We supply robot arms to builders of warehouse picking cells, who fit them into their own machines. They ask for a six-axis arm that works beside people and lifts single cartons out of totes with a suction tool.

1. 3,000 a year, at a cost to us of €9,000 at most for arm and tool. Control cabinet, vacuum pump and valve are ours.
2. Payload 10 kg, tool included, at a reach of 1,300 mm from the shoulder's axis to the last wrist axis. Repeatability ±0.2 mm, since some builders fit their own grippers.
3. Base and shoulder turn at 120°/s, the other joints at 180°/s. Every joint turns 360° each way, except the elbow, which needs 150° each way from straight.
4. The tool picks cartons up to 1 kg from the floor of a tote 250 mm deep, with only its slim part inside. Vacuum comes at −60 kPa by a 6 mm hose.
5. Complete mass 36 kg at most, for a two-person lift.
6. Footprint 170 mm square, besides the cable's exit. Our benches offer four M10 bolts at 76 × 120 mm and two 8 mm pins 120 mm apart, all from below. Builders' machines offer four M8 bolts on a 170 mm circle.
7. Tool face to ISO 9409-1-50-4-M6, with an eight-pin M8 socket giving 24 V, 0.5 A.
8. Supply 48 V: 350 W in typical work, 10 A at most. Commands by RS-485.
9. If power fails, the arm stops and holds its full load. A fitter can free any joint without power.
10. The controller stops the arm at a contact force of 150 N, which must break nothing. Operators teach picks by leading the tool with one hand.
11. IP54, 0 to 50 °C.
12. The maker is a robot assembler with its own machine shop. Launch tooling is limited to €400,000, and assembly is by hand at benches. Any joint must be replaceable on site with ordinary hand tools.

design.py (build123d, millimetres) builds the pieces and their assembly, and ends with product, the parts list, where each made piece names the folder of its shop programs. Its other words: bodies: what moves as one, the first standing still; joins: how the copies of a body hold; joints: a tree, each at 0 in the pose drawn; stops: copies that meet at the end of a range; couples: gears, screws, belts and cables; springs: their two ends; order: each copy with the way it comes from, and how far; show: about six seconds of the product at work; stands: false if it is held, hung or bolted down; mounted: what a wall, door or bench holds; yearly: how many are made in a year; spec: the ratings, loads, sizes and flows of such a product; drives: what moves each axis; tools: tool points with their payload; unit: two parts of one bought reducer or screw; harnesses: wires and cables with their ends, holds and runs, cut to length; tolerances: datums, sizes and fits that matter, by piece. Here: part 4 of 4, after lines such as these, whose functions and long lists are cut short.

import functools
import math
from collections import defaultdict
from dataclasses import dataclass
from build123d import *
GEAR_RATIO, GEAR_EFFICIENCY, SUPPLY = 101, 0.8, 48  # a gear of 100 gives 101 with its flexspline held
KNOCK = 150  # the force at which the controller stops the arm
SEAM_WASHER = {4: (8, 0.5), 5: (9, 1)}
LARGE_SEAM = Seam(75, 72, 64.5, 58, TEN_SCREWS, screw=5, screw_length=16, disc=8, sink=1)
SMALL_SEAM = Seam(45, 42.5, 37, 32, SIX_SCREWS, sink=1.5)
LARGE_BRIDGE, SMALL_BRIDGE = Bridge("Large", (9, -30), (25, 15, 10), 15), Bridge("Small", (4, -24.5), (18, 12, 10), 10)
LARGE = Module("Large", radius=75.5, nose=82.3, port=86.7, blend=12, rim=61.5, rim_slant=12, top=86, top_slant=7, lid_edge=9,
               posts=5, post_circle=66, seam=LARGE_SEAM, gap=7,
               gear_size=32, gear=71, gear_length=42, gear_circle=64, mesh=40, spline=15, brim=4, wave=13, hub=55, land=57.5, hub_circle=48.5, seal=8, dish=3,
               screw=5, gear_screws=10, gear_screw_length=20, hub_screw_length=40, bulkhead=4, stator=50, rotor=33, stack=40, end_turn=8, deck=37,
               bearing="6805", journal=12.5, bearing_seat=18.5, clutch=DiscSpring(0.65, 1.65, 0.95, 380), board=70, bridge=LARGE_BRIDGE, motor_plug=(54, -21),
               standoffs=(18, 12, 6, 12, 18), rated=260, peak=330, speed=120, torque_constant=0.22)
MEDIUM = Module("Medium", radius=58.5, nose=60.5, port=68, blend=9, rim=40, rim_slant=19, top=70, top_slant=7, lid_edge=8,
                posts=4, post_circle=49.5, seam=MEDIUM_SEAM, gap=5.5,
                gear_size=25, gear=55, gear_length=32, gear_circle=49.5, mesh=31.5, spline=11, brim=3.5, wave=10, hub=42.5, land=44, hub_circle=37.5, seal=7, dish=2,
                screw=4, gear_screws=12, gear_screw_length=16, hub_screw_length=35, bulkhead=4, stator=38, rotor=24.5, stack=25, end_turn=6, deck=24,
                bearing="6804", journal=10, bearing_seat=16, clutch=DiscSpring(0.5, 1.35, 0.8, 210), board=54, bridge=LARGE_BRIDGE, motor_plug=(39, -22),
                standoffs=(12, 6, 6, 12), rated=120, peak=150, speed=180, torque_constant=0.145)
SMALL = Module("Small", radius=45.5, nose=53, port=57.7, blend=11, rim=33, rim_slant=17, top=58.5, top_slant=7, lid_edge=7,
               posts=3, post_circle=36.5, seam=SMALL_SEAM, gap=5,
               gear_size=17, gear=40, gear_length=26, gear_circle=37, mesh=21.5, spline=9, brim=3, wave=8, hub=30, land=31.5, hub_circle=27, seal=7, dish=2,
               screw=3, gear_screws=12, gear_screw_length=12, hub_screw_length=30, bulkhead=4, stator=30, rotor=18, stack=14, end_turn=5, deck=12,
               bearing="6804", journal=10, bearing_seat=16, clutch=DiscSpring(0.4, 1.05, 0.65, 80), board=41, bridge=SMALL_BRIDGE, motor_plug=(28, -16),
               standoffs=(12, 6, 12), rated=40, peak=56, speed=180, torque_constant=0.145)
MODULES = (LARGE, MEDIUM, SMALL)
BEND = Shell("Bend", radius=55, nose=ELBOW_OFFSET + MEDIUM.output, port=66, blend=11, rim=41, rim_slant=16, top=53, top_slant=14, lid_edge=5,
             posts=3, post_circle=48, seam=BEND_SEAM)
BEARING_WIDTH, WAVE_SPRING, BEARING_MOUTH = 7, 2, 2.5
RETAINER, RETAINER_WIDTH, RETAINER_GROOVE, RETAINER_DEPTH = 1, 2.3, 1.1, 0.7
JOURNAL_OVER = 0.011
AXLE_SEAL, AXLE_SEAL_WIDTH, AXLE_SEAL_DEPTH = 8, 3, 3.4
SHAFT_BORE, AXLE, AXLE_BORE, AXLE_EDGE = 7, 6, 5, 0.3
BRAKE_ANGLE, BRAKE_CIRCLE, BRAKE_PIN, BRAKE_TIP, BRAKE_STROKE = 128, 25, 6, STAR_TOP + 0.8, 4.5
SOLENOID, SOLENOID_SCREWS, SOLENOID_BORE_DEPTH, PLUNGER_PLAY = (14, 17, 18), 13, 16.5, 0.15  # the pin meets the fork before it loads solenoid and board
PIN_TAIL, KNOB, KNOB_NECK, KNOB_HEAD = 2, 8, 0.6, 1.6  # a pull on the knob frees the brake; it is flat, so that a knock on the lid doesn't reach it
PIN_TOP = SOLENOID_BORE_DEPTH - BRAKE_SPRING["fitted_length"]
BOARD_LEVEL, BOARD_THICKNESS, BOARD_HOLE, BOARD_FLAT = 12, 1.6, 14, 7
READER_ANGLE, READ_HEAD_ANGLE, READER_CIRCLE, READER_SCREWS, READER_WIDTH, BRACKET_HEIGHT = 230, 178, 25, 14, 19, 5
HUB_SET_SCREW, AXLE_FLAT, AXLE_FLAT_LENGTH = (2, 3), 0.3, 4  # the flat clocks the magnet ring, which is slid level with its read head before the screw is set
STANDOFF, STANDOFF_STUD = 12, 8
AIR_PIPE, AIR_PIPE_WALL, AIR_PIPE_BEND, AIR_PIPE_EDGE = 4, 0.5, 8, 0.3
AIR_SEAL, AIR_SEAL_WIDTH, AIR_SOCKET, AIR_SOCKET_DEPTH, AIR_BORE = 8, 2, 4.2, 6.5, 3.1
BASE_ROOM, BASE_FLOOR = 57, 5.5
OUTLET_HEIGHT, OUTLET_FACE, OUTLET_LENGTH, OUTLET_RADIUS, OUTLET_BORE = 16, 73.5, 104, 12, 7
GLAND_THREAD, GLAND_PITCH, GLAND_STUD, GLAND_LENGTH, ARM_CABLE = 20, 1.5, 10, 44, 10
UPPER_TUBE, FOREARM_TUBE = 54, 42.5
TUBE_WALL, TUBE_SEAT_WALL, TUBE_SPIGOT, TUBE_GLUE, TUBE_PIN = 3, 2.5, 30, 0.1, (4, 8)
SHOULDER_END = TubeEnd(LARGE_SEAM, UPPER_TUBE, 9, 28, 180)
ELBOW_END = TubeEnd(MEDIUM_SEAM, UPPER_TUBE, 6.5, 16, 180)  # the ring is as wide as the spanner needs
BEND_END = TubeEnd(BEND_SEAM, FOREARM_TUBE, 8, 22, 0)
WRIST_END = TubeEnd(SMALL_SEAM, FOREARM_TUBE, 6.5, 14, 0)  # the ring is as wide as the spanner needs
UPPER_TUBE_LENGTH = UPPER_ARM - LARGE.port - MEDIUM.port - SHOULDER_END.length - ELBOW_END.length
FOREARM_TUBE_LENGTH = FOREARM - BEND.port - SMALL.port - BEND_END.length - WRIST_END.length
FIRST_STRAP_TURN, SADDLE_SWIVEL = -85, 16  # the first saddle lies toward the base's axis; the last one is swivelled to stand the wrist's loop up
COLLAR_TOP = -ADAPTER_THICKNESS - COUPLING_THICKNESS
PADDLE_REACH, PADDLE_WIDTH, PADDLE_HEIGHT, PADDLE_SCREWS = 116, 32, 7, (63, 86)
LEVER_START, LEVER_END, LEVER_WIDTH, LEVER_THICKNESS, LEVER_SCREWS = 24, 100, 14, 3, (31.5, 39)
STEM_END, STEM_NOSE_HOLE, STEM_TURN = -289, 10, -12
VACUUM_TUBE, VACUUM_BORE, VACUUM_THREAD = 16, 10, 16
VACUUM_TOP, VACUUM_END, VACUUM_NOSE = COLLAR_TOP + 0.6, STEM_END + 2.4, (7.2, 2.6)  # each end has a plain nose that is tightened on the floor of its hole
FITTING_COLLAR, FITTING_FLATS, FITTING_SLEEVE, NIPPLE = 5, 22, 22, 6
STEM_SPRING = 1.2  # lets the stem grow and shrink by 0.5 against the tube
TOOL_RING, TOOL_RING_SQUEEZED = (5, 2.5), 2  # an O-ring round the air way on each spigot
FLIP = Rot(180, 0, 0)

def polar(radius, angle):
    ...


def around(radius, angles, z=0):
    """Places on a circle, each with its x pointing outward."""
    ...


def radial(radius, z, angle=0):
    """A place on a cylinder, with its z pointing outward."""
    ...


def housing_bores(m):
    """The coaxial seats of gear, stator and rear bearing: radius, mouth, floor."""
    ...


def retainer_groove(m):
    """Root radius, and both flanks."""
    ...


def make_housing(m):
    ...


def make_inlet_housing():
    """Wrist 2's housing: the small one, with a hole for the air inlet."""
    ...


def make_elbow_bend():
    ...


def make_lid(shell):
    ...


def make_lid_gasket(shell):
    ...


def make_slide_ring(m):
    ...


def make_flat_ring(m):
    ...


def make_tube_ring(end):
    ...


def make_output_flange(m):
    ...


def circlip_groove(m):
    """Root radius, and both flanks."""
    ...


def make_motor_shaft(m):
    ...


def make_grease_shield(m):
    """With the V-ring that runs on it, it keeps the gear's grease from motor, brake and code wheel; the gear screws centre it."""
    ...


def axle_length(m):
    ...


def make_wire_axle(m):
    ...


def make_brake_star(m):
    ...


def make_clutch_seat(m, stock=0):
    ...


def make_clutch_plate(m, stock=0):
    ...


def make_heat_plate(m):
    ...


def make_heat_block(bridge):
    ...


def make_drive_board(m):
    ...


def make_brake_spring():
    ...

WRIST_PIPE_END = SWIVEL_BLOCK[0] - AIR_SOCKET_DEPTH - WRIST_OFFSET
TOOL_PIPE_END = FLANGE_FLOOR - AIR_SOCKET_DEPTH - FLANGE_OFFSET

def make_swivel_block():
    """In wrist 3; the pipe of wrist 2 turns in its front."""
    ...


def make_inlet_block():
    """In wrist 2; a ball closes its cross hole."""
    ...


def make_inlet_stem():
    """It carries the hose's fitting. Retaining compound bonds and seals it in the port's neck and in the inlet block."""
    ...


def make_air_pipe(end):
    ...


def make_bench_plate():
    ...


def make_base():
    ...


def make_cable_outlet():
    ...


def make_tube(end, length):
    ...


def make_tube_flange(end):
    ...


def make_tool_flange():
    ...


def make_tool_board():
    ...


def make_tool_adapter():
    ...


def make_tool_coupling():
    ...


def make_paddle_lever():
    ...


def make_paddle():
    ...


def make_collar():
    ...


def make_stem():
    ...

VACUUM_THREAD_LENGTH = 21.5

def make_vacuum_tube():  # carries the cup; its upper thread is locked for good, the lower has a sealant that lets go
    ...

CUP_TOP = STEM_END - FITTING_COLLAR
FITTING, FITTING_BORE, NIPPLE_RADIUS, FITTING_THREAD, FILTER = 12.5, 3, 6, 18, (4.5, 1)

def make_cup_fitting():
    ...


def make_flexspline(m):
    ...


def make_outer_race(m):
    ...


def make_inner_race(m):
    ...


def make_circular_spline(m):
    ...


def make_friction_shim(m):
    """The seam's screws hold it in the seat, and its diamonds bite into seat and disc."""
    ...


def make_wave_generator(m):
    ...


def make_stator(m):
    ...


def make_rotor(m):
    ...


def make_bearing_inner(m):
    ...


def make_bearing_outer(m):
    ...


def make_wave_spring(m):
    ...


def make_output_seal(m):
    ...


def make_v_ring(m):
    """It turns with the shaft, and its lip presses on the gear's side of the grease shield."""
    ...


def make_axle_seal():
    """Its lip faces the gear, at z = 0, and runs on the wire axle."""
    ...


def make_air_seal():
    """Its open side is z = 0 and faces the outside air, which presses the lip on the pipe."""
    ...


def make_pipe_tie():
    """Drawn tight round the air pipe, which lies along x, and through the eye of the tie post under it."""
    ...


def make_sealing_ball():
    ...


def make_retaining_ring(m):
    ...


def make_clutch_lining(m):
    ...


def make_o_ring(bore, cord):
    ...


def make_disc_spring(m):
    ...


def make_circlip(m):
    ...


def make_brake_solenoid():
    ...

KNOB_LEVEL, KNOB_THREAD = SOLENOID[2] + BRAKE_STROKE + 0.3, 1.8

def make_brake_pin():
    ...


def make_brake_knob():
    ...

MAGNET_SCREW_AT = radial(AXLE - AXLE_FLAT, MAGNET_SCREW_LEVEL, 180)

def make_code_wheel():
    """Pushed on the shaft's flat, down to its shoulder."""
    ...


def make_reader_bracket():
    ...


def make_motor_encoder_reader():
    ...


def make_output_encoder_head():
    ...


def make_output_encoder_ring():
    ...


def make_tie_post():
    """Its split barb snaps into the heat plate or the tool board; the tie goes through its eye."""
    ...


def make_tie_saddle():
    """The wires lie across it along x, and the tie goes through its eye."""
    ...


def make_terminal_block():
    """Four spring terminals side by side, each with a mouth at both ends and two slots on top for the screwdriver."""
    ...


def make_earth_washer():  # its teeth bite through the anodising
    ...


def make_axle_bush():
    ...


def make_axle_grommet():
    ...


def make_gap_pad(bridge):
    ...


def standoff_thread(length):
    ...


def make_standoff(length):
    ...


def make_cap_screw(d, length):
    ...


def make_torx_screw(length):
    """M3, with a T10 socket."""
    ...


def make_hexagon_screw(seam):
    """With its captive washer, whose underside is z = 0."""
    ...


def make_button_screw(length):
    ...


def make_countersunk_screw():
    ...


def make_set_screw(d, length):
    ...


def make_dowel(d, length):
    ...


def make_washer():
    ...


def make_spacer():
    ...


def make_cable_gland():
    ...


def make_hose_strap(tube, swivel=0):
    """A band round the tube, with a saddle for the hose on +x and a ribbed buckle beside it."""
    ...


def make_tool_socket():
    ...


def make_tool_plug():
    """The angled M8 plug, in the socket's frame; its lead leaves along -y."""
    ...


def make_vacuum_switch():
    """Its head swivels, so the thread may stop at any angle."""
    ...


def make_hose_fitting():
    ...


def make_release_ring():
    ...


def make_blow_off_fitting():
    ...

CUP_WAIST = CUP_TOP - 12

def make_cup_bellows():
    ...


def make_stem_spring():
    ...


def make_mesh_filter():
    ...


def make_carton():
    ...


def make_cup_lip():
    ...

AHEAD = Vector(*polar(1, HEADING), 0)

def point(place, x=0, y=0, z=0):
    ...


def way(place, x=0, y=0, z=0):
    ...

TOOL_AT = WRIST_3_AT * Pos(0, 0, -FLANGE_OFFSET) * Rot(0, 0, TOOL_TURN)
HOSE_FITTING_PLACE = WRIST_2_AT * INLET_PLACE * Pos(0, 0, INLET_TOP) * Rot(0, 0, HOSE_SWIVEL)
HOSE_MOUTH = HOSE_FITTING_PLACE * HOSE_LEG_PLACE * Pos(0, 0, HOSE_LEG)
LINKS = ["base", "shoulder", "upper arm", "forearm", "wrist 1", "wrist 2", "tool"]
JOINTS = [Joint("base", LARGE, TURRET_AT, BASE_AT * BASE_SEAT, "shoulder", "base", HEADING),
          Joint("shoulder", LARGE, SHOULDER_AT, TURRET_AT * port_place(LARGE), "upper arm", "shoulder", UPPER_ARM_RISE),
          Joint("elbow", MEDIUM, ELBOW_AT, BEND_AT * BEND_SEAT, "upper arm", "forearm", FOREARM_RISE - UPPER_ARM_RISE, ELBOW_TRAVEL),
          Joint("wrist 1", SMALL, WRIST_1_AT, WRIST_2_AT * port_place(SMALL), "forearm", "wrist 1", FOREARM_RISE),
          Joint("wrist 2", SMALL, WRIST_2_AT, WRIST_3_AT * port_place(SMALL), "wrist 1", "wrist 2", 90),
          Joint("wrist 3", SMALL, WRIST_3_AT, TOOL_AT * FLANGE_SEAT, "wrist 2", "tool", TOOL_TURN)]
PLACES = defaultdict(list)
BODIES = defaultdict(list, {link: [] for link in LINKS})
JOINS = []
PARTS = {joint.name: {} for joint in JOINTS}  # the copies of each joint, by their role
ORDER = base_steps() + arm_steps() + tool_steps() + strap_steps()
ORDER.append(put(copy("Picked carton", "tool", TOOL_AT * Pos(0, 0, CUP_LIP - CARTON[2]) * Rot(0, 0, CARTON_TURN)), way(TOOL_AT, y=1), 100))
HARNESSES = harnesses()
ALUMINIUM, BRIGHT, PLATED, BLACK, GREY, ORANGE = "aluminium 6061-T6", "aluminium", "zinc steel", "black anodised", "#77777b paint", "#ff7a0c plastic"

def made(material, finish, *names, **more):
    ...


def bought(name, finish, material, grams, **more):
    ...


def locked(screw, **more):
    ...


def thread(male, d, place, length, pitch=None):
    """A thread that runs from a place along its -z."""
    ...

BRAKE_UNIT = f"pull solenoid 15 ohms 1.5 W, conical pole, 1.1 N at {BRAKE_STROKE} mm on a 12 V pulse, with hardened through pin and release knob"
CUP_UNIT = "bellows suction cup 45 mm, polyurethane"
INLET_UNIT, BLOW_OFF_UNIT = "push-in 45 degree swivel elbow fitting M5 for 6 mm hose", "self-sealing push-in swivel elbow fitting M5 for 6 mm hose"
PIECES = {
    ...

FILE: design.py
    **made(ALUMINIUM, BRIGHT, "Vacuum tube", threads=[thread(True, VACUUM_THREAD, p * Pos(0, 0, -VACUUM_NOSE[1]), VACUUM_THREAD_LENGTH - VACUUM_NOSE[1], 1)
                                                      for p in (Pos(0, 0, VACUUM_TOP), Pos(0, 0, VACUUM_END) * FLIP)]),
    **made(ALUMINIUM, BLACK, "Cup fitting", threads=[thread(False, VACUUM_THREAD, Pos(0, 0, STEM_END + FITTING_SLEEVE), FITTING_THREAD, 1)]),
    **made(ALUMINIUM, BRIGHT, "Inlet block", "Swivel block"), **made("stainless steel 304", "stainless steel", "Wrist air pipe", "Tool air pipe"),
    **made("brass C360", "brass", "Inlet stem"),
    "Brake solenoid": bought(BRAKE_UNIT, "zinc steel", "steel", 23, threads=[thread(False, 2, p * FLIP, 5.5) for p in around(SOLENOID_SCREWS / 2, (90, 270))]),
    "Brake pin": bought(BRAKE_UNIT, "steel", "steel", 4, threads=[thread(True, PIN_TAIL, Pos(0, 0, KNOB_LEVEL + KNOB_THREAD), KNOB_THREAD + 1)]),
    "Brake knob": bought(BRAKE_UNIT, "brass", "brass", 0.7, threads=[thread(False, PIN_TAIL, FLIP, KNOB_THREAD)]),
    "Motor encoder wheel": bought("optical encoder code wheel 34 mm with push-on D hub, 500 lines", "black plastic", "PBT", 2),
    "Motor encoder reader": bought("optical incremental encoder reader 3.3 V, A B and index", "#6b5244 plastic", "PBT", 2),
    "Output encoder ring": bought("absolute encoder magnet ring 25 x 12 with hub", "blackened steel", "steel", 11, threads=[thread(False, 2, MAGNET_SCREW_AT * Pos(0, 0, AXLE_FLAT) * FLIP, 3.5)]),
    "Output encoder head": bought("absolute magnetic encoder read head 3.3 V, SSI", "black plastic", "PBT", 1),
    "Reader bracket": bought("socket bracket for a plug-in reader, 5 contacts", "black plastic", "PBT", 1,
                             threads=[thread(False, 2, p, BRACKET_HEIGHT) for p in around(READER_SCREWS / 2, (90, 270), BRACKET_HEIGHT)]),
    "Axle seal": bought(f"radial sealing ring G {2 * AXLE} x {2 * AXLE_SEAL} x {AXLE_SEAL_WIDTH}, NBR", "black rubber", "rubber NBR", 0.4),
    "Axle bush": bought("flanged polymer plain bearing 12 x 14 x 3", "black plastic", "acetal", 0.4),
    "Axle grommet": bought("push-on edge grommet for 12 mm tube", "black rubber", "rubber", 0.2),
    "Tie post": bought("push-in cable tie mount for a 4 mm hole in panels 1.5 to 2 thick, 9 high", "white plastic", "PA6", 0.2),
    "Tie saddle": bought("screw-on cable tie mount for M3", "white plastic", "PA6", 0.4),
    "Terminal block": bought("spring terminal block with fixing flanges, 4 poles, 0.08 to 2.5 mm2, 24 A", "grey plastic", "PA6", 14),
    "Earth washer": bought("serrated lock washer DIN 6798 A 4.3", "zinc steel", "spring steel", 0.1), "Earth screw": {"bought": "ISO4762 M4x6", "finish": PLATED},
    "Air seal": bought(f"rotary lip seal {AIR_PIPE} x {AIR_SEAL} x {AIR_SEAL_WIDTH}, NBR, greased", "black rubber", "rubber NBR", 0.2),
    "Sealing ball": bought("stainless steel ball 1/8 inch", "stainless steel", "stainless steel", 0.13),
    "Pipe tie": bought("cable tie 2.5 x 100", "black plastic", "PA6", 0.1),
    **{f"Standoff {n} mm": bought(f"hexagon standoff M3 x {n}, male-female", "chrome", "brass", round(0.2 * n + 0.3, 1),
                                  threads=[thread(True, 3, Location(), STANDOFF_STUD), thread(False, 3, Pos(0, 0, n), standoff_thread(n))]) for n in (6, 12, 18)},
    "Board spacer": bought("nylon spacer 6 x 3.2 x 3", "white plastic", "PA6", 0.1),
    "Cable gland": bought("cable gland M20 x 1.5, long cap", "#d5d9d2 plastic", "PA6", 20, threads=[thread(True, GLAND_THREAD, Location(), GLAND_STUD, GLAND_PITCH)]),
    "Upper arm strap": bought("cable tie 9 x 400 with hose saddle", "#1c1a24 plastic", "PA6", 8),
    "Forearm strap": bought("cable tie 9 x 300 with hose saddle", "#1c1a24 plastic", "PA6", 7),
    "Wrist strap": bought("cable tie 9 x 300 with ratcheting swivel hose saddle", "#1c1a24 plastic", "PA6", 7),
    "Tool socket": bought("M8 panel connector, 8 pins, with leads", "chrome", "brass", 5, threads=[thread(True, 8, Location(), 7, 1), thread(True, 8, Pos(0, 0, 8), 6.5, 1)]),
    "Tool plug": bought("M8 angled plug, 8 pins, moulded on its lead", "#2c2c2c plastic", "PVC", 7, threads=[thread(False, 8, Pos(0, 0, 8), 6, 1)]),
    "Vacuum switch": bought("screw-in vacuum switch 24 V, M5, with swivel head", "black plastic", "PBT", 5, threads=[thread(True, 5, Location(), 4)]),
    "Tool O-ring": bought(f"O-ring {TOOL_RING[0]} x {TOOL_RING[1]}, NBR 70 Shore A", "black rubber", "rubber NBR", 0.15),
    "Hose fitting": bought(INLET_UNIT, "chrome", "brass", 6, threads=[thread(True, 5, Location(), 4)]),
    "Release ring": bought(INLET_UNIT, "#1e86dc plastic", "acetal", 0.3),
    "Blow-off fitting": bought(BLOW_OFF_UNIT, "black plastic", "PBT", 9, threads=[thread(True, 5, Location(), 4)]),
    "Blow-off release ring": bought(BLOW_OFF_UNIT, "#1e86dc plastic", "acetal", 0.3),
    "Stem spring": bought(f"wave spring washer 20 x 25 x 0.25, free height 2.2, 30 N at {STEM_SPRING}", "blackened steel", "spring steel", 0.4),
    "Mesh filter": bought("stainless mesh filter disc 9 mm", "stainless steel", "stainless steel", 0.2),
    "Suction cup bellows": bought(CUP_UNIT, "#9be81e rubber", "rubber", 5),
    "Suction cup lip": bought(CUP_UNIT, "#0a6cc8 rubber", "rubber", 3),
    "Picked carton": bought("carton of tea bags", "#dfe07a paint", "card", 60, prop=True),
    **{f"Seam screw M{s.screw}": bought(f"hexagon screw M{s.screw} x {s.screw_length}, 8.8, with captive washer and thread lock", "zinc steel", "steel", grams,
                                        threads=[thread(True, s.screw, Location(), s.screw_length - SEAM_WASHER[s.screw][1])]) for s, grams in ((SMALL_SEAM, 2.2), (LARGE_SEAM, 4))},
    "Alignment screw": bought("Torx cap screw M3 x 8, 8.8, with thread lock", PLATED, "steel", 0.9, threads=[thread(True, 3, Location(), 8)]),
    "Screw M2x6": locked("ISO4762 M2x6"), "Hub set screw": locked("ISO4026 M2x3"), "Heat block screw": locked("ISO7380 M3x6"),
    "Button screw M3x6": {"bought": "ISO7380 M3x6", "finish": PLATED}, "Button screw M3x8": {"bought": "ISO7380 M3x8", "finish": PLATED},  # dry, at 0.4 N m: thread lock would crack the lids
    "Base bolt": locked("ISO4762 M8x20", finish=PLATED), "Base washer": {"bought": "ISO7089 M8"}, "Base dowel": {"bought": "ISO2338 8x14"},
    "Tool board screw": locked("ISO4762 M3x10"), "Tool screw": locked("ISO4762 M6x25"), "Tool dowel": {"bought": "ISO2338 6x16"},
    "Lever screw": locked("ISO10642 M3x8"), "Blanking screw": locked("ISO4026 M5x5", finish=PLATED),
    "Tube pin": {"bought": "ISO2338 4x8"},
}
PIECES["Base"]["threads"] = [thread(False, GLAND_THREAD, radial(OUTLET_FACE, OUTLET_HEIGHT), OUTLET_FACE - BASE_ROOM, GLAND_PITCH)]


def placed(piece, shape):
    return [place * shape for place in PLACES[piece]]


if __name__ == "__main__":
    assembly = Compound(children=[
        *placed("Large housing", make_housing(LARGE)),  # Large housing
        *placed("Large lid", make_lid(LARGE)),  # Large lid
        *placed("Large lid gasket", make_lid_gasket(LARGE)),  # Large lid gasket
        *placed("Large slide ring", make_slide_ring(LARGE)),  # Large slide ring
        *placed("Large flat ring", make_flat_ring(LARGE)),  # Large flat ring
        *placed("Large output flange", make_output_flange(LARGE)),  # Large output flange
        *placed("Large friction shim", make_friction_shim(LARGE)),  # Large friction shim
        *placed("Large motor shaft", make_motor_shaft(LARGE)),  # Large motor shaft
        *placed("Large wire axle", make_wire_axle(LARGE)),  # Large wire axle
        *placed("Large grease shield", make_grease_shield(LARGE)),  # Large grease shield
        *placed("Large heat plate", make_heat_plate(LARGE)),  # Large heat plate
        *placed("Large drive board", make_drive_board(LARGE)),  # Large drive board
        *placed("Large flexspline", make_flexspline(LARGE)),  # Large flexspline
        *placed("Large crossed roller outer race", make_outer_race(LARGE)),  # Large crossed roller outer race
        *placed("Large crossed roller inner race", make_inner_race(LARGE)),  # Large crossed roller inner race
        *placed("Large circular spline", make_circular_spline(LARGE)),  # Large circular spline
        *placed("Large wave generator", make_wave_generator(LARGE)),  # Large wave generator
        *placed("Large stator", make_stator(LARGE)),  # Large stator
        *placed("Large rotor", make_rotor(LARGE)),  # Large rotor
        *placed("Large output seal", make_output_seal(LARGE)),  # Large output seal
        *placed("Large gear screw", make_cap_screw(LARGE.screw, LARGE.gear_screw_length)),  # Large gear screw
        *placed("Large output screw", make_cap_screw(LARGE.screw, LARGE.hub_screw_length)),  # Large output screw
        *placed("Large brake star", make_brake_star(LARGE)),  # Large brake star
        *placed("Large wave spring", make_wave_spring(LARGE)),  # Large wave spring
        *placed("Large retaining ring", make_retaining_ring(LARGE)),  # Large retaining ring
        *placed("Large V-ring", make_v_ring(LARGE)),  # Large V-ring
        *placed("Large clutch lining", make_clutch_lining(LARGE)),  # Large clutch lining
        *placed("Large clutch seat", make_clutch_seat(LARGE)),  # Large clutch seat
        *placed("Large clutch plate", make_clutch_plate(LARGE)),  # Large clutch plate
        *placed("Large disc spring", make_disc_spring(LARGE)),  # Large disc spring
        *placed("Large circlip", make_circlip(LARGE)),  # Large circlip
        *placed("Large heat block", make_heat_block(LARGE_BRIDGE)),  # Large heat block
        *placed("Large thermal pad", make_gap_pad(LARGE_BRIDGE)),  # Large thermal pad
        *placed("Bearing 6805 inner ring", make_bearing_inner(LARGE)),  # Bearing 6805 inner ring
        *placed("Bearing 6805 outer ring", make_bearing_outer(LARGE)),  # Bearing 6805 outer ring
        *placed("Medium housing", make_housing(MEDIUM)),  # Medium housing
        *placed("Medium lid", make_lid(MEDIUM)),  # Medium lid
        *placed("Medium lid gasket", make_lid_gasket(MEDIUM)),  # Medium lid gasket
        *placed("Medium slide ring", make_slide_ring(MEDIUM)),  # Medium slide ring
        *placed("Medium flat ring", make_flat_ring(MEDIUM)),  # Medium flat ring
        *placed("Medium output flange", make_output_flange(MEDIUM)),  # Medium output flange
        *placed("Medium friction shim", make_friction_shim(MEDIUM)),  # Medium friction shim
        *placed("Medium motor shaft", make_motor_shaft(MEDIUM)),  # Medium motor shaft
        *placed("Medium wire axle", make_wire_axle(MEDIUM)),  # Medium wire axle
        *placed("Medium grease shield", make_grease_shield(MEDIUM)),  # Medium grease shield
        *placed("Medium heat plate", make_heat_plate(MEDIUM)),  # Medium heat plate
        *placed("Medium drive board", make_drive_board(MEDIUM)),  # Medium drive board
        *placed("Medium flexspline", make_flexspline(MEDIUM)),  # Medium flexspline
        *placed("Medium crossed roller outer race", make_outer_race(MEDIUM)),  # Medium crossed roller outer race
        *placed("Medium crossed roller inner race", make_inner_race(MEDIUM)),  # Medium crossed roller inner race
        *placed("Medium circular spline", make_circular_spline(MEDIUM)),  # Medium circular spline
        *placed("Medium wave generator", make_wave_generator(MEDIUM)),  # Medium wave generator
        *placed("Medium stator", make_stator(MEDIUM)),  # Medium stator
        *placed("Medium rotor", make_rotor(MEDIUM)),  # Medium rotor
        *placed("Medium output seal", make_output_seal(MEDIUM)),  # Medium output seal
        *placed("Medium gear screw", make_cap_screw(MEDIUM.screw, MEDIUM.gear_screw_length)),  # Medium gear screw
        *placed("Medium output screw", make_cap_screw(MEDIUM.screw, MEDIUM.hub_screw_length)),  # Medium output screw
        *placed("Medium disc spring", make_disc_spring(MEDIUM)),  # Medium disc spring
        *placed("Small housing", make_housing(SMALL)),  # Small housing
        *placed("Small lid", make_lid(SMALL)),  # Small lid
        *placed("Small lid gasket", make_lid_gasket(SMALL)),  # Small lid gasket
        *placed("Small slide ring", make_slide_ring(SMALL)),  # Small slide ring
        *placed("Small flat ring", make_flat_ring(SMALL)),  # Small flat ring
        *placed("Small output flange", make_output_flange(SMALL)),  # Small output flange
        *placed("Small motor shaft", make_motor_shaft(SMALL)),  # Small motor shaft
        *placed("Small wire axle", make_wire_axle(SMALL)),  # Small wire axle
        *placed("Small grease shield", make_grease_shield(SMALL)),  # Small grease shield
        *placed("Small heat plate", make_heat_plate(SMALL)),  # Small heat plate
        *placed("Small drive board", make_drive_board(SMALL)),  # Small drive board
        *placed("Small flexspline", make_flexspline(SMALL)),  # Small flexspline
        *placed("Small crossed roller outer race", make_outer_race(SMALL)),  # Small crossed roller outer race
        *placed("Small crossed roller inner race", make_inner_race(SMALL)),  # Small crossed roller inner race
        *placed("Small circular spline", make_circular_spline(SMALL)),  # Small circular spline
        *placed("Small wave generator", make_wave_generator(SMALL)),  # Small wave generator
        *placed("Small stator", make_stator(SMALL)),  # Small stator
        *placed("Small rotor", make_rotor(SMALL)),  # Small rotor
        *placed("Small output seal", make_output_seal(SMALL)),  # Small output seal
        *placed("Small gear screw", make_cap_screw(SMALL.screw, SMALL.gear_screw_length)),  # Small gear screw
        *placed("Small output screw", make_cap_screw(SMALL.screw, SMALL.hub_screw_length)),  # Small output screw
        *placed("Small brake star", make_brake_star(SMALL)),  # Small brake star
        *placed("Small wave spring", make_wave_spring(SMALL)),  # Small wave spring
        *placed("Small retaining ring", make_retaining_ring(SMALL)),  # Small retaining ring
        *placed("Small V-ring", make_v_ring(SMALL)),  # Small V-ring
        *placed("Small clutch lining", make_clutch_lining(SMALL)),  # Small clutch lining
        *placed("Small clutch seat", make_clutch_seat(SMALL)),  # Small clutch seat
        *placed("Small clutch plate", make_clutch_plate(SMALL)),  # Small clutch plate
        *placed("Small disc spring", make_disc_spring(SMALL)),  # Small disc spring
        *placed("Small circlip", make_circlip(SMALL)),  # Small circlip
        *placed("Small heat block", make_heat_block(SMALL_BRIDGE)),  # Small heat block
        *placed("Small thermal pad", make_gap_pad(SMALL_BRIDGE)),  # Small thermal pad
        *placed("Bearing 6804 inner ring", make_bearing_inner(SMALL)),  # Bearing 6804 inner ring
        *placed("Bearing 6804 outer ring", make_bearing_outer(SMALL)),  # Bearing 6804 outer ring
        *placed("Shoulder tube flange", make_tube_flange(SHOULDER_END)),  # Shoulder tube flange
        *placed("Shoulder tube ring", make_tube_ring(SHOULDER_END)),  # Shoulder tube ring
        *placed("Elbow tube flange", make_tube_flange(ELBOW_END)),  # Elbow tube flange
        *placed("Elbow tube ring", make_tube_ring(ELBOW_END)),  # Elbow tube ring
        *placed("Bend tube flange", make_tube_flange(BEND_END)),  # Bend tube flange
        *placed("Bend tube ring", make_tube_ring(BEND_END)),  # Bend tube ring
        *placed("Wrist tube flange", make_tube_flange(WRIST_END)),  # Wrist tube flange
        *placed("Wrist tube ring", make_tube_ring(WRIST_END)),  # Wrist tube ring
        *placed("Upper arm tube", make_tube(SHOULDER_END, UPPER_TUBE_LENGTH)),  # Upper arm tube
        *placed("Forearm tube", make_tube(BEND_END, FOREARM_TUBE_LENGTH)),  # Forearm tube
        *placed("Elbow cap", make_lid(BEND)),  # Elbow cap
        *placed("Bend lid gasket", make_lid_gasket(BEND)),  # Bend lid gasket

        *placed("Upper arm strap", make_hose_strap(UPPER_TUBE)),  # Upper arm strap
        *placed("Forearm strap", make_hose_strap(FOREARM_TUBE)),  # Forearm strap
        *placed("Wrist strap", make_hose_strap(FOREARM_TUBE, SADDLE_SWIVEL)),  # Wrist strap
        *placed("Elbow bend", make_elbow_bend()),  # Elbow bend
        *placed("Bench plate", make_bench_plate()),  # Bench plate
        *placed("Base", make_base()),  # Base
        *placed("Cable outlet", make_cable_outlet()),  # Cable outlet
        *placed("Cable gland", make_cable_gland()),  # Cable gland
        *placed("Terminal block", make_terminal_block()),  # Terminal block
        *placed("Tie saddle", make_tie_saddle()),  # Tie saddle
        *placed("Earth washer", make_earth_washer()),  # Earth washer
        *placed("Earth screw", make_cap_screw(4, 6)),  # Earth screw
        *placed("Tie post", make_tie_post()),  # Tie post
        *placed("Brake knob", make_brake_knob()),  # Brake knob
        *placed("Brake spring", make_brake_spring()),  # Brake spring
        *placed("Brake solenoid", make_brake_solenoid()),  # Brake solenoid
        *placed("Brake pin", make_brake_pin()),  # Brake pin
        *placed("Motor encoder reader", make_motor_encoder_reader()),  # Motor encoder reader
        *placed("Output encoder ring", make_output_encoder_ring()),  # Output encoder ring
        *placed("Output encoder head", make_output_encoder_head()),  # Output encoder head
        *placed("Reader bracket", make_reader_bracket()),  # Reader bracket
        *placed("Axle seal", make_axle_seal()),  # Axle seal
        *placed("Axle bush", make_axle_bush()),  # Axle bush
        *placed("Axle grommet", make_axle_grommet()),  # Axle grommet
        *placed("Tool flange", make_tool_flange()),  # Tool flange
        *placed("Tool board", make_tool_board()),  # Tool board
        *placed("Tool socket", make_tool_socket()),  # Tool socket
        *placed("Tool plug", make_tool_plug()),  # Tool plug
        *placed("Tool adapter", make_tool_adapter()),  # Tool adapter
        *placed("Tool coupling", make_tool_coupling()),  # Tool coupling
        *placed("Paddle lever", make_paddle_lever()),  # Paddle lever
        *placed("Paddle", make_paddle()),  # Paddle
        *placed("Collar", make_collar()),  # Collar
        *placed("Stem", make_stem()),  # Stem
        *placed("Stem spring", make_stem_spring()),  # Stem spring
        *placed("Vacuum tube", make_vacuum_tube()),  # Vacuum tube
        *placed("Cup fitting", make_cup_fitting()),  # Cup fitting
        *placed("Vacuum switch", make_vacuum_switch()),  # Vacuum switch
        *placed("Hose fitting", make_hose_fitting()),  # Hose fitting
        *placed("Release ring", make_release_ring()),  # Release ring
        *placed("Blow-off fitting", make_blow_off_fitting()),  # Blow-off fitting
        *placed("Picked carton", make_carton()),  # Picked carton
        *placed("Motor encoder wheel", make_code_wheel()),  # Motor encoder wheel
        *placed("Inlet housing", make_inlet_housing()),  # Inlet housing
        *placed("Inlet stem", make_inlet_stem()),  # Inlet stem
        *placed("Inlet block", make_inlet_block()),  # Inlet block
        *placed("Swivel block", make_swivel_block()),  # Swivel block
        *placed("Wrist air pipe", make_air_pipe(WRIST_PIPE_END)),  # Wrist air pipe
        *placed("Tool air pipe", make_air_pipe(TOOL_PIPE_END)),  # Tool air pipe
        *placed("Air seal", make_air_seal()),  # Air seal
        *placed("Sealing ball", make_sealing_ball()),  # Sealing ball
        *placed("Pipe tie", make_pipe_tie()),  # Pipe tie
        *placed("Tool O-ring", make_o_ring(*TOOL_RING)),  # Tool O-ring
        *placed("Tube pin", make_dowel(*TUBE_PIN)),  # Tube pin
        *placed("Blow-off release ring", make_release_ring()),  # Blow-off release ring
        *placed("Mesh filter", make_mesh_filter()),  # Mesh filter
        *placed("Suction cup bellows", make_cup_bellows()),  # Suction cup bellows
        *placed("Suction cup lip", make_cup_lip()),  # Suction cup lip
        *placed("Board spacer", make_spacer()),  # Board spacer
        *placed("Standoff 6 mm", make_standoff(6)),  # Standoff 6 mm
        *placed("Standoff 12 mm", make_standoff(12)),  # Standoff 12 mm
        *placed("Standoff 18 mm", make_standoff(18)),  # Standoff 18 mm
        *placed("Seam screw M4", make_hexagon_screw(SMALL_SEAM)),  # Seam screw M4
        *placed("Heat block screw", make_button_screw(6)),  # Heat block screw
        *placed("Hub set screw", make_set_screw(*HUB_SET_SCREW)),  # Hub set screw
        *placed("Seam screw M5", make_hexagon_screw(LARGE_SEAM)),  # Seam screw M5
        *placed("Alignment screw", make_torx_screw(8)),  # Alignment screw
        *placed("Screw M2x6", make_cap_screw(2, 6)),  # Screw M2x6
        *placed("Button screw M3x6", make_button_screw(6)),  # Button screw M3x6
        *placed("Button screw M3x8", make_button_screw(8)),  # Button screw M3x8
        *placed("Base bolt", make_cap_screw(8, 20)),  # Base bolt
        *placed("Base washer", make_washer()),  # Base washer
        *placed("Base dowel", make_dowel(8, 14)),  # Base dowel
        *placed("Tool board screw", make_cap_screw(3, 10)),  # Tool board screw
        *placed("Tool screw", make_cap_screw(6, 25)),  # Tool screw
        *placed("Tool dowel", make_dowel(6, 16)),  # Tool dowel
        *placed("Lever screw", make_countersunk_screw()),  # Lever screw
        *placed("Blanking screw", make_set_screw(5, 5)),  # Blanking screw
    ])


def hinge(k, joint):
    return {"name": joint.name, "type": "hinge", "on": LINKS[k], "moves": LINKS[k + 1], "at": point(joint.seat), "axis": way(joint.at, z=1),
            "range": [-joint.travel - joint.angle, joint.travel - joint.angle]}


def rotor_hinge(joint):
    return {"name": f"{joint.name} rotor", "type": "hinge", "on": joint.housing, "moves": f"{joint.name} rotor", "at": point(joint.at), "axis": way(joint.at, z=1)}


def brake_slide(joint):
    """Drawn released: the solenoid holds the pin up against its spring."""
    mine = PARTS[joint.name]
    return {"name": f"{joint.name} brake pin", "type": "slide", "on": joint.housing, "moves": f"{joint.name} brake pin", "at": point(mine["brake at"]),
            "axis": way(joint.at, z=-1), "range": [0, BRAKE_STROKE], "holds_by": [mine["solenoid"], mine["pin"]]}


def pick_pose(swing, rise, fore, turn=0, tilt=0):
    """Joint values for a swing of the base and a change of each tube's rise; the stem stays plumb, but for its tilt."""
    return {"base": swing, "shoulder": rise, "elbow": fore - rise, "wrist 1": fore, "wrist 2": tilt, "wrist 3": turn}


def close_sizes(m):
    """Datums and features of a joint's pieces: the fits, and the lengths that close on the wave spring, the disc spring and the axle's end."""
    def placed_to(within, *spots):
        return [{"at": list(spot), "place": within} for spot in spots]

    face, pocket, foot = (z - m.output for z in (m.gear_face, m.front_bearing - WAVE_SPRING, m.axle_foot))
    post, wall = polar(m.post_circle - 2.3, m.post_angles[0]), (AXLE + AXLE_BORE) / 2
    return {"housing": ([[-m.gear + 2, 0, m.shoulder], [-m.gear, 0, m.shoulder - 5]],
                        [{"at": [-radius, 0, floor - 3], "size": "H7"} for radius, _, floor in housing_bores(m)]
                        + placed_to(0.05, (0.7 - m.bearing_seat, 0, m.rear_bearing + BEARING_WIDTH), (-m.bearing_seat - RETAINER_DEPTH / 2, 0, retainer_groove(m)[1]))
                        + placed_to(0.1, (*post, m.deck + BOARD_LEVEL))),
            "motor shaft": ([[-m.journal - 0.6, 0, m.rear_bearing], [-m.journal, 0, m.rear_bearing + 3]],
                            [{"at": [m.journal, 0, z + 3], "size": [0, JOURNAL_OVER]} for z in (m.front_bearing, m.rear_bearing)]  # k5, which begins 0.002 over
                            + placed_to(0.04, (0.25 - m.tail, 0, circlip_groove(m)[2])) + placed_to(0.1, (-m.journal - 0.6, 0, m.gear_face))),
            "output flange": ([[-m.bearing_seat - 2, 0, face], [-m.hub, 0, face + 1]],
                              [{"at": [-m.hub, 0, face + 1], "size": "H6"}, {"at": [-m.bearing_seat, 0, face - 3], "size": "H7", "position": 0.02}]
                              + placed_to(0.1, (2 - m.bearing_seat, 0, pocket), (-wall, 0, foot))),
            "wire axle": ([[wall, 0, 0], [AXLE, 0, 5]], placed_to(0.1, (wall, 0, axle_length(m))))}


product = {
    "name": "Collaborative piece-picking robot arm",
    "yearly": 3000,
    "pieces": PIECES,
    "bodies": dict(BODIES),
    "joins": JOINS,
    "joints": [hinge(k, j) for k, j in enumerate(JOINTS)] + [rotor_hinge(j) for j in JOINTS] + [brake_slide(j) for j in JOINTS],
    "stops": [{"joint": f"{j.name} brake pin", "at": at, "between": [PARTS[j.name]["pin"], PARTS[j.name][role]]} for j in JOINTS for at, role in ((0, "solenoid"), (BRAKE_STROKE, "housing"))],
    "springs": [{"copy": PARTS[j.name]["spring"], "from": [f"{j.name} brake pin", point(PARTS[j.name]["brake at"], z=PIN_TOP)],
                 "to": [j.housing, point(PARTS[j.name]["brake at"], z=SOLENOID_BORE_DEPTH)]} for j in JOINTS],
    "couples": [{"follows": f"{j.name} rotor", "drive": j.name, "ratio": GEAR_RATIO if j.housing == LINKS[k] else -GEAR_RATIO,
                 "between": [PARTS[j.name]["wave"], PARTS[j.name]["spline" if j.housing == LINKS[k] else "flexspline"]], "unit": True} for k, j in enumerate(JOINTS)],
    # With 10 kg at full reach the shoulder holds 252 and the elbow 115 N m. From large to small, the gears bear an average of 281, 140 and 51 N m,
    # and repeated peaks of 433, 204 and 70; their life is stated at 178, 87 and 31 N m and 2000 rpm.
    "drives": [{"joint": j.name, "by": [PARTS[j.name]["stator"], PARTS[j.name]["rotor"]], "rated": j.size.rated, "peak": j.size.peak, "speed": j.size.speed, "brake": True} for j in JOINTS],
    "tools": [{"on": "Tool flange-1", "at": point(TOOL_AT), "payload_kg": 10}],  # the arm's rating, tool included; the one cup holds about 39 N
    "harnesses": HARNESSES,
    "order": ORDER,
    "show": [{"move": pick_pose(0, 14, 12), "seconds": 1},
             {"move": pick_pose(-40, 36, 8, 50, -35), "seconds": 1.2},
             {"move": pick_pose(-85, 32, -10, 90), "seconds": 1.1},
             {"move": pick_pose(-85, 22, -14, 90), "seconds": 0.7},
             {"move": pick_pose(-60, 30, 0, 60), "seconds": 0.8},
             {"move": pick_pose(0, 0, 0), "seconds": 1.4},
             {"move": {f"{j.name} brake pin": BRAKE_STROKE for j in JOINTS}, "seconds": 0.2}],
    "stands": False,
    "mounted": ["Bench plate-1"],  # from below, by four M10 bolts and two dowels that belong to the bench
    "spec": {"grams": 28900 + 3000,  # the arm, and an estimate for tool, outlet and bench plate
             "volts": SUPPLY, "watts": 350, "ip": 54, "celsius": [0, 50],
             "mates": [["Base-1", "PCD 170"], ["Tool flange-1", "PCD 50"]],
             "loads": [{"on": "Cup fitting-1", "newtons": KNOCK, "way": list(AHEAD), "at": point(TOOL_AT, z=CUP_TOP)},
                       {"on": "Inlet stem-1", "newtons": KNOCK, "way": way(HOSE_MOUTH, z=1), "at": point(HOSE_FITTING_PLACE)},
                       {"on": "Paddle lever-1", "newtons": KNOCK, "way": [0, 0, -1], "at": point(TOOL_AT, PADDLE_SCREWS[1], 0, COLLAR_TOP + LEVER_THICKNESS)}],
             "flows": [{"of": "air", "bar": 0.8, "in": point(TOOL_AT, z=CUP_WAIST), "out": point(HOSE_MOUTH, z=-8), "bore": 2}]},
    "tolerances": {f"{m.name} {piece}": {"general": "ISO 2768-mK", "datums": datums, "features": features} for m in MODULES for piece, (datums, features) in close_sizes(m).items()},
}
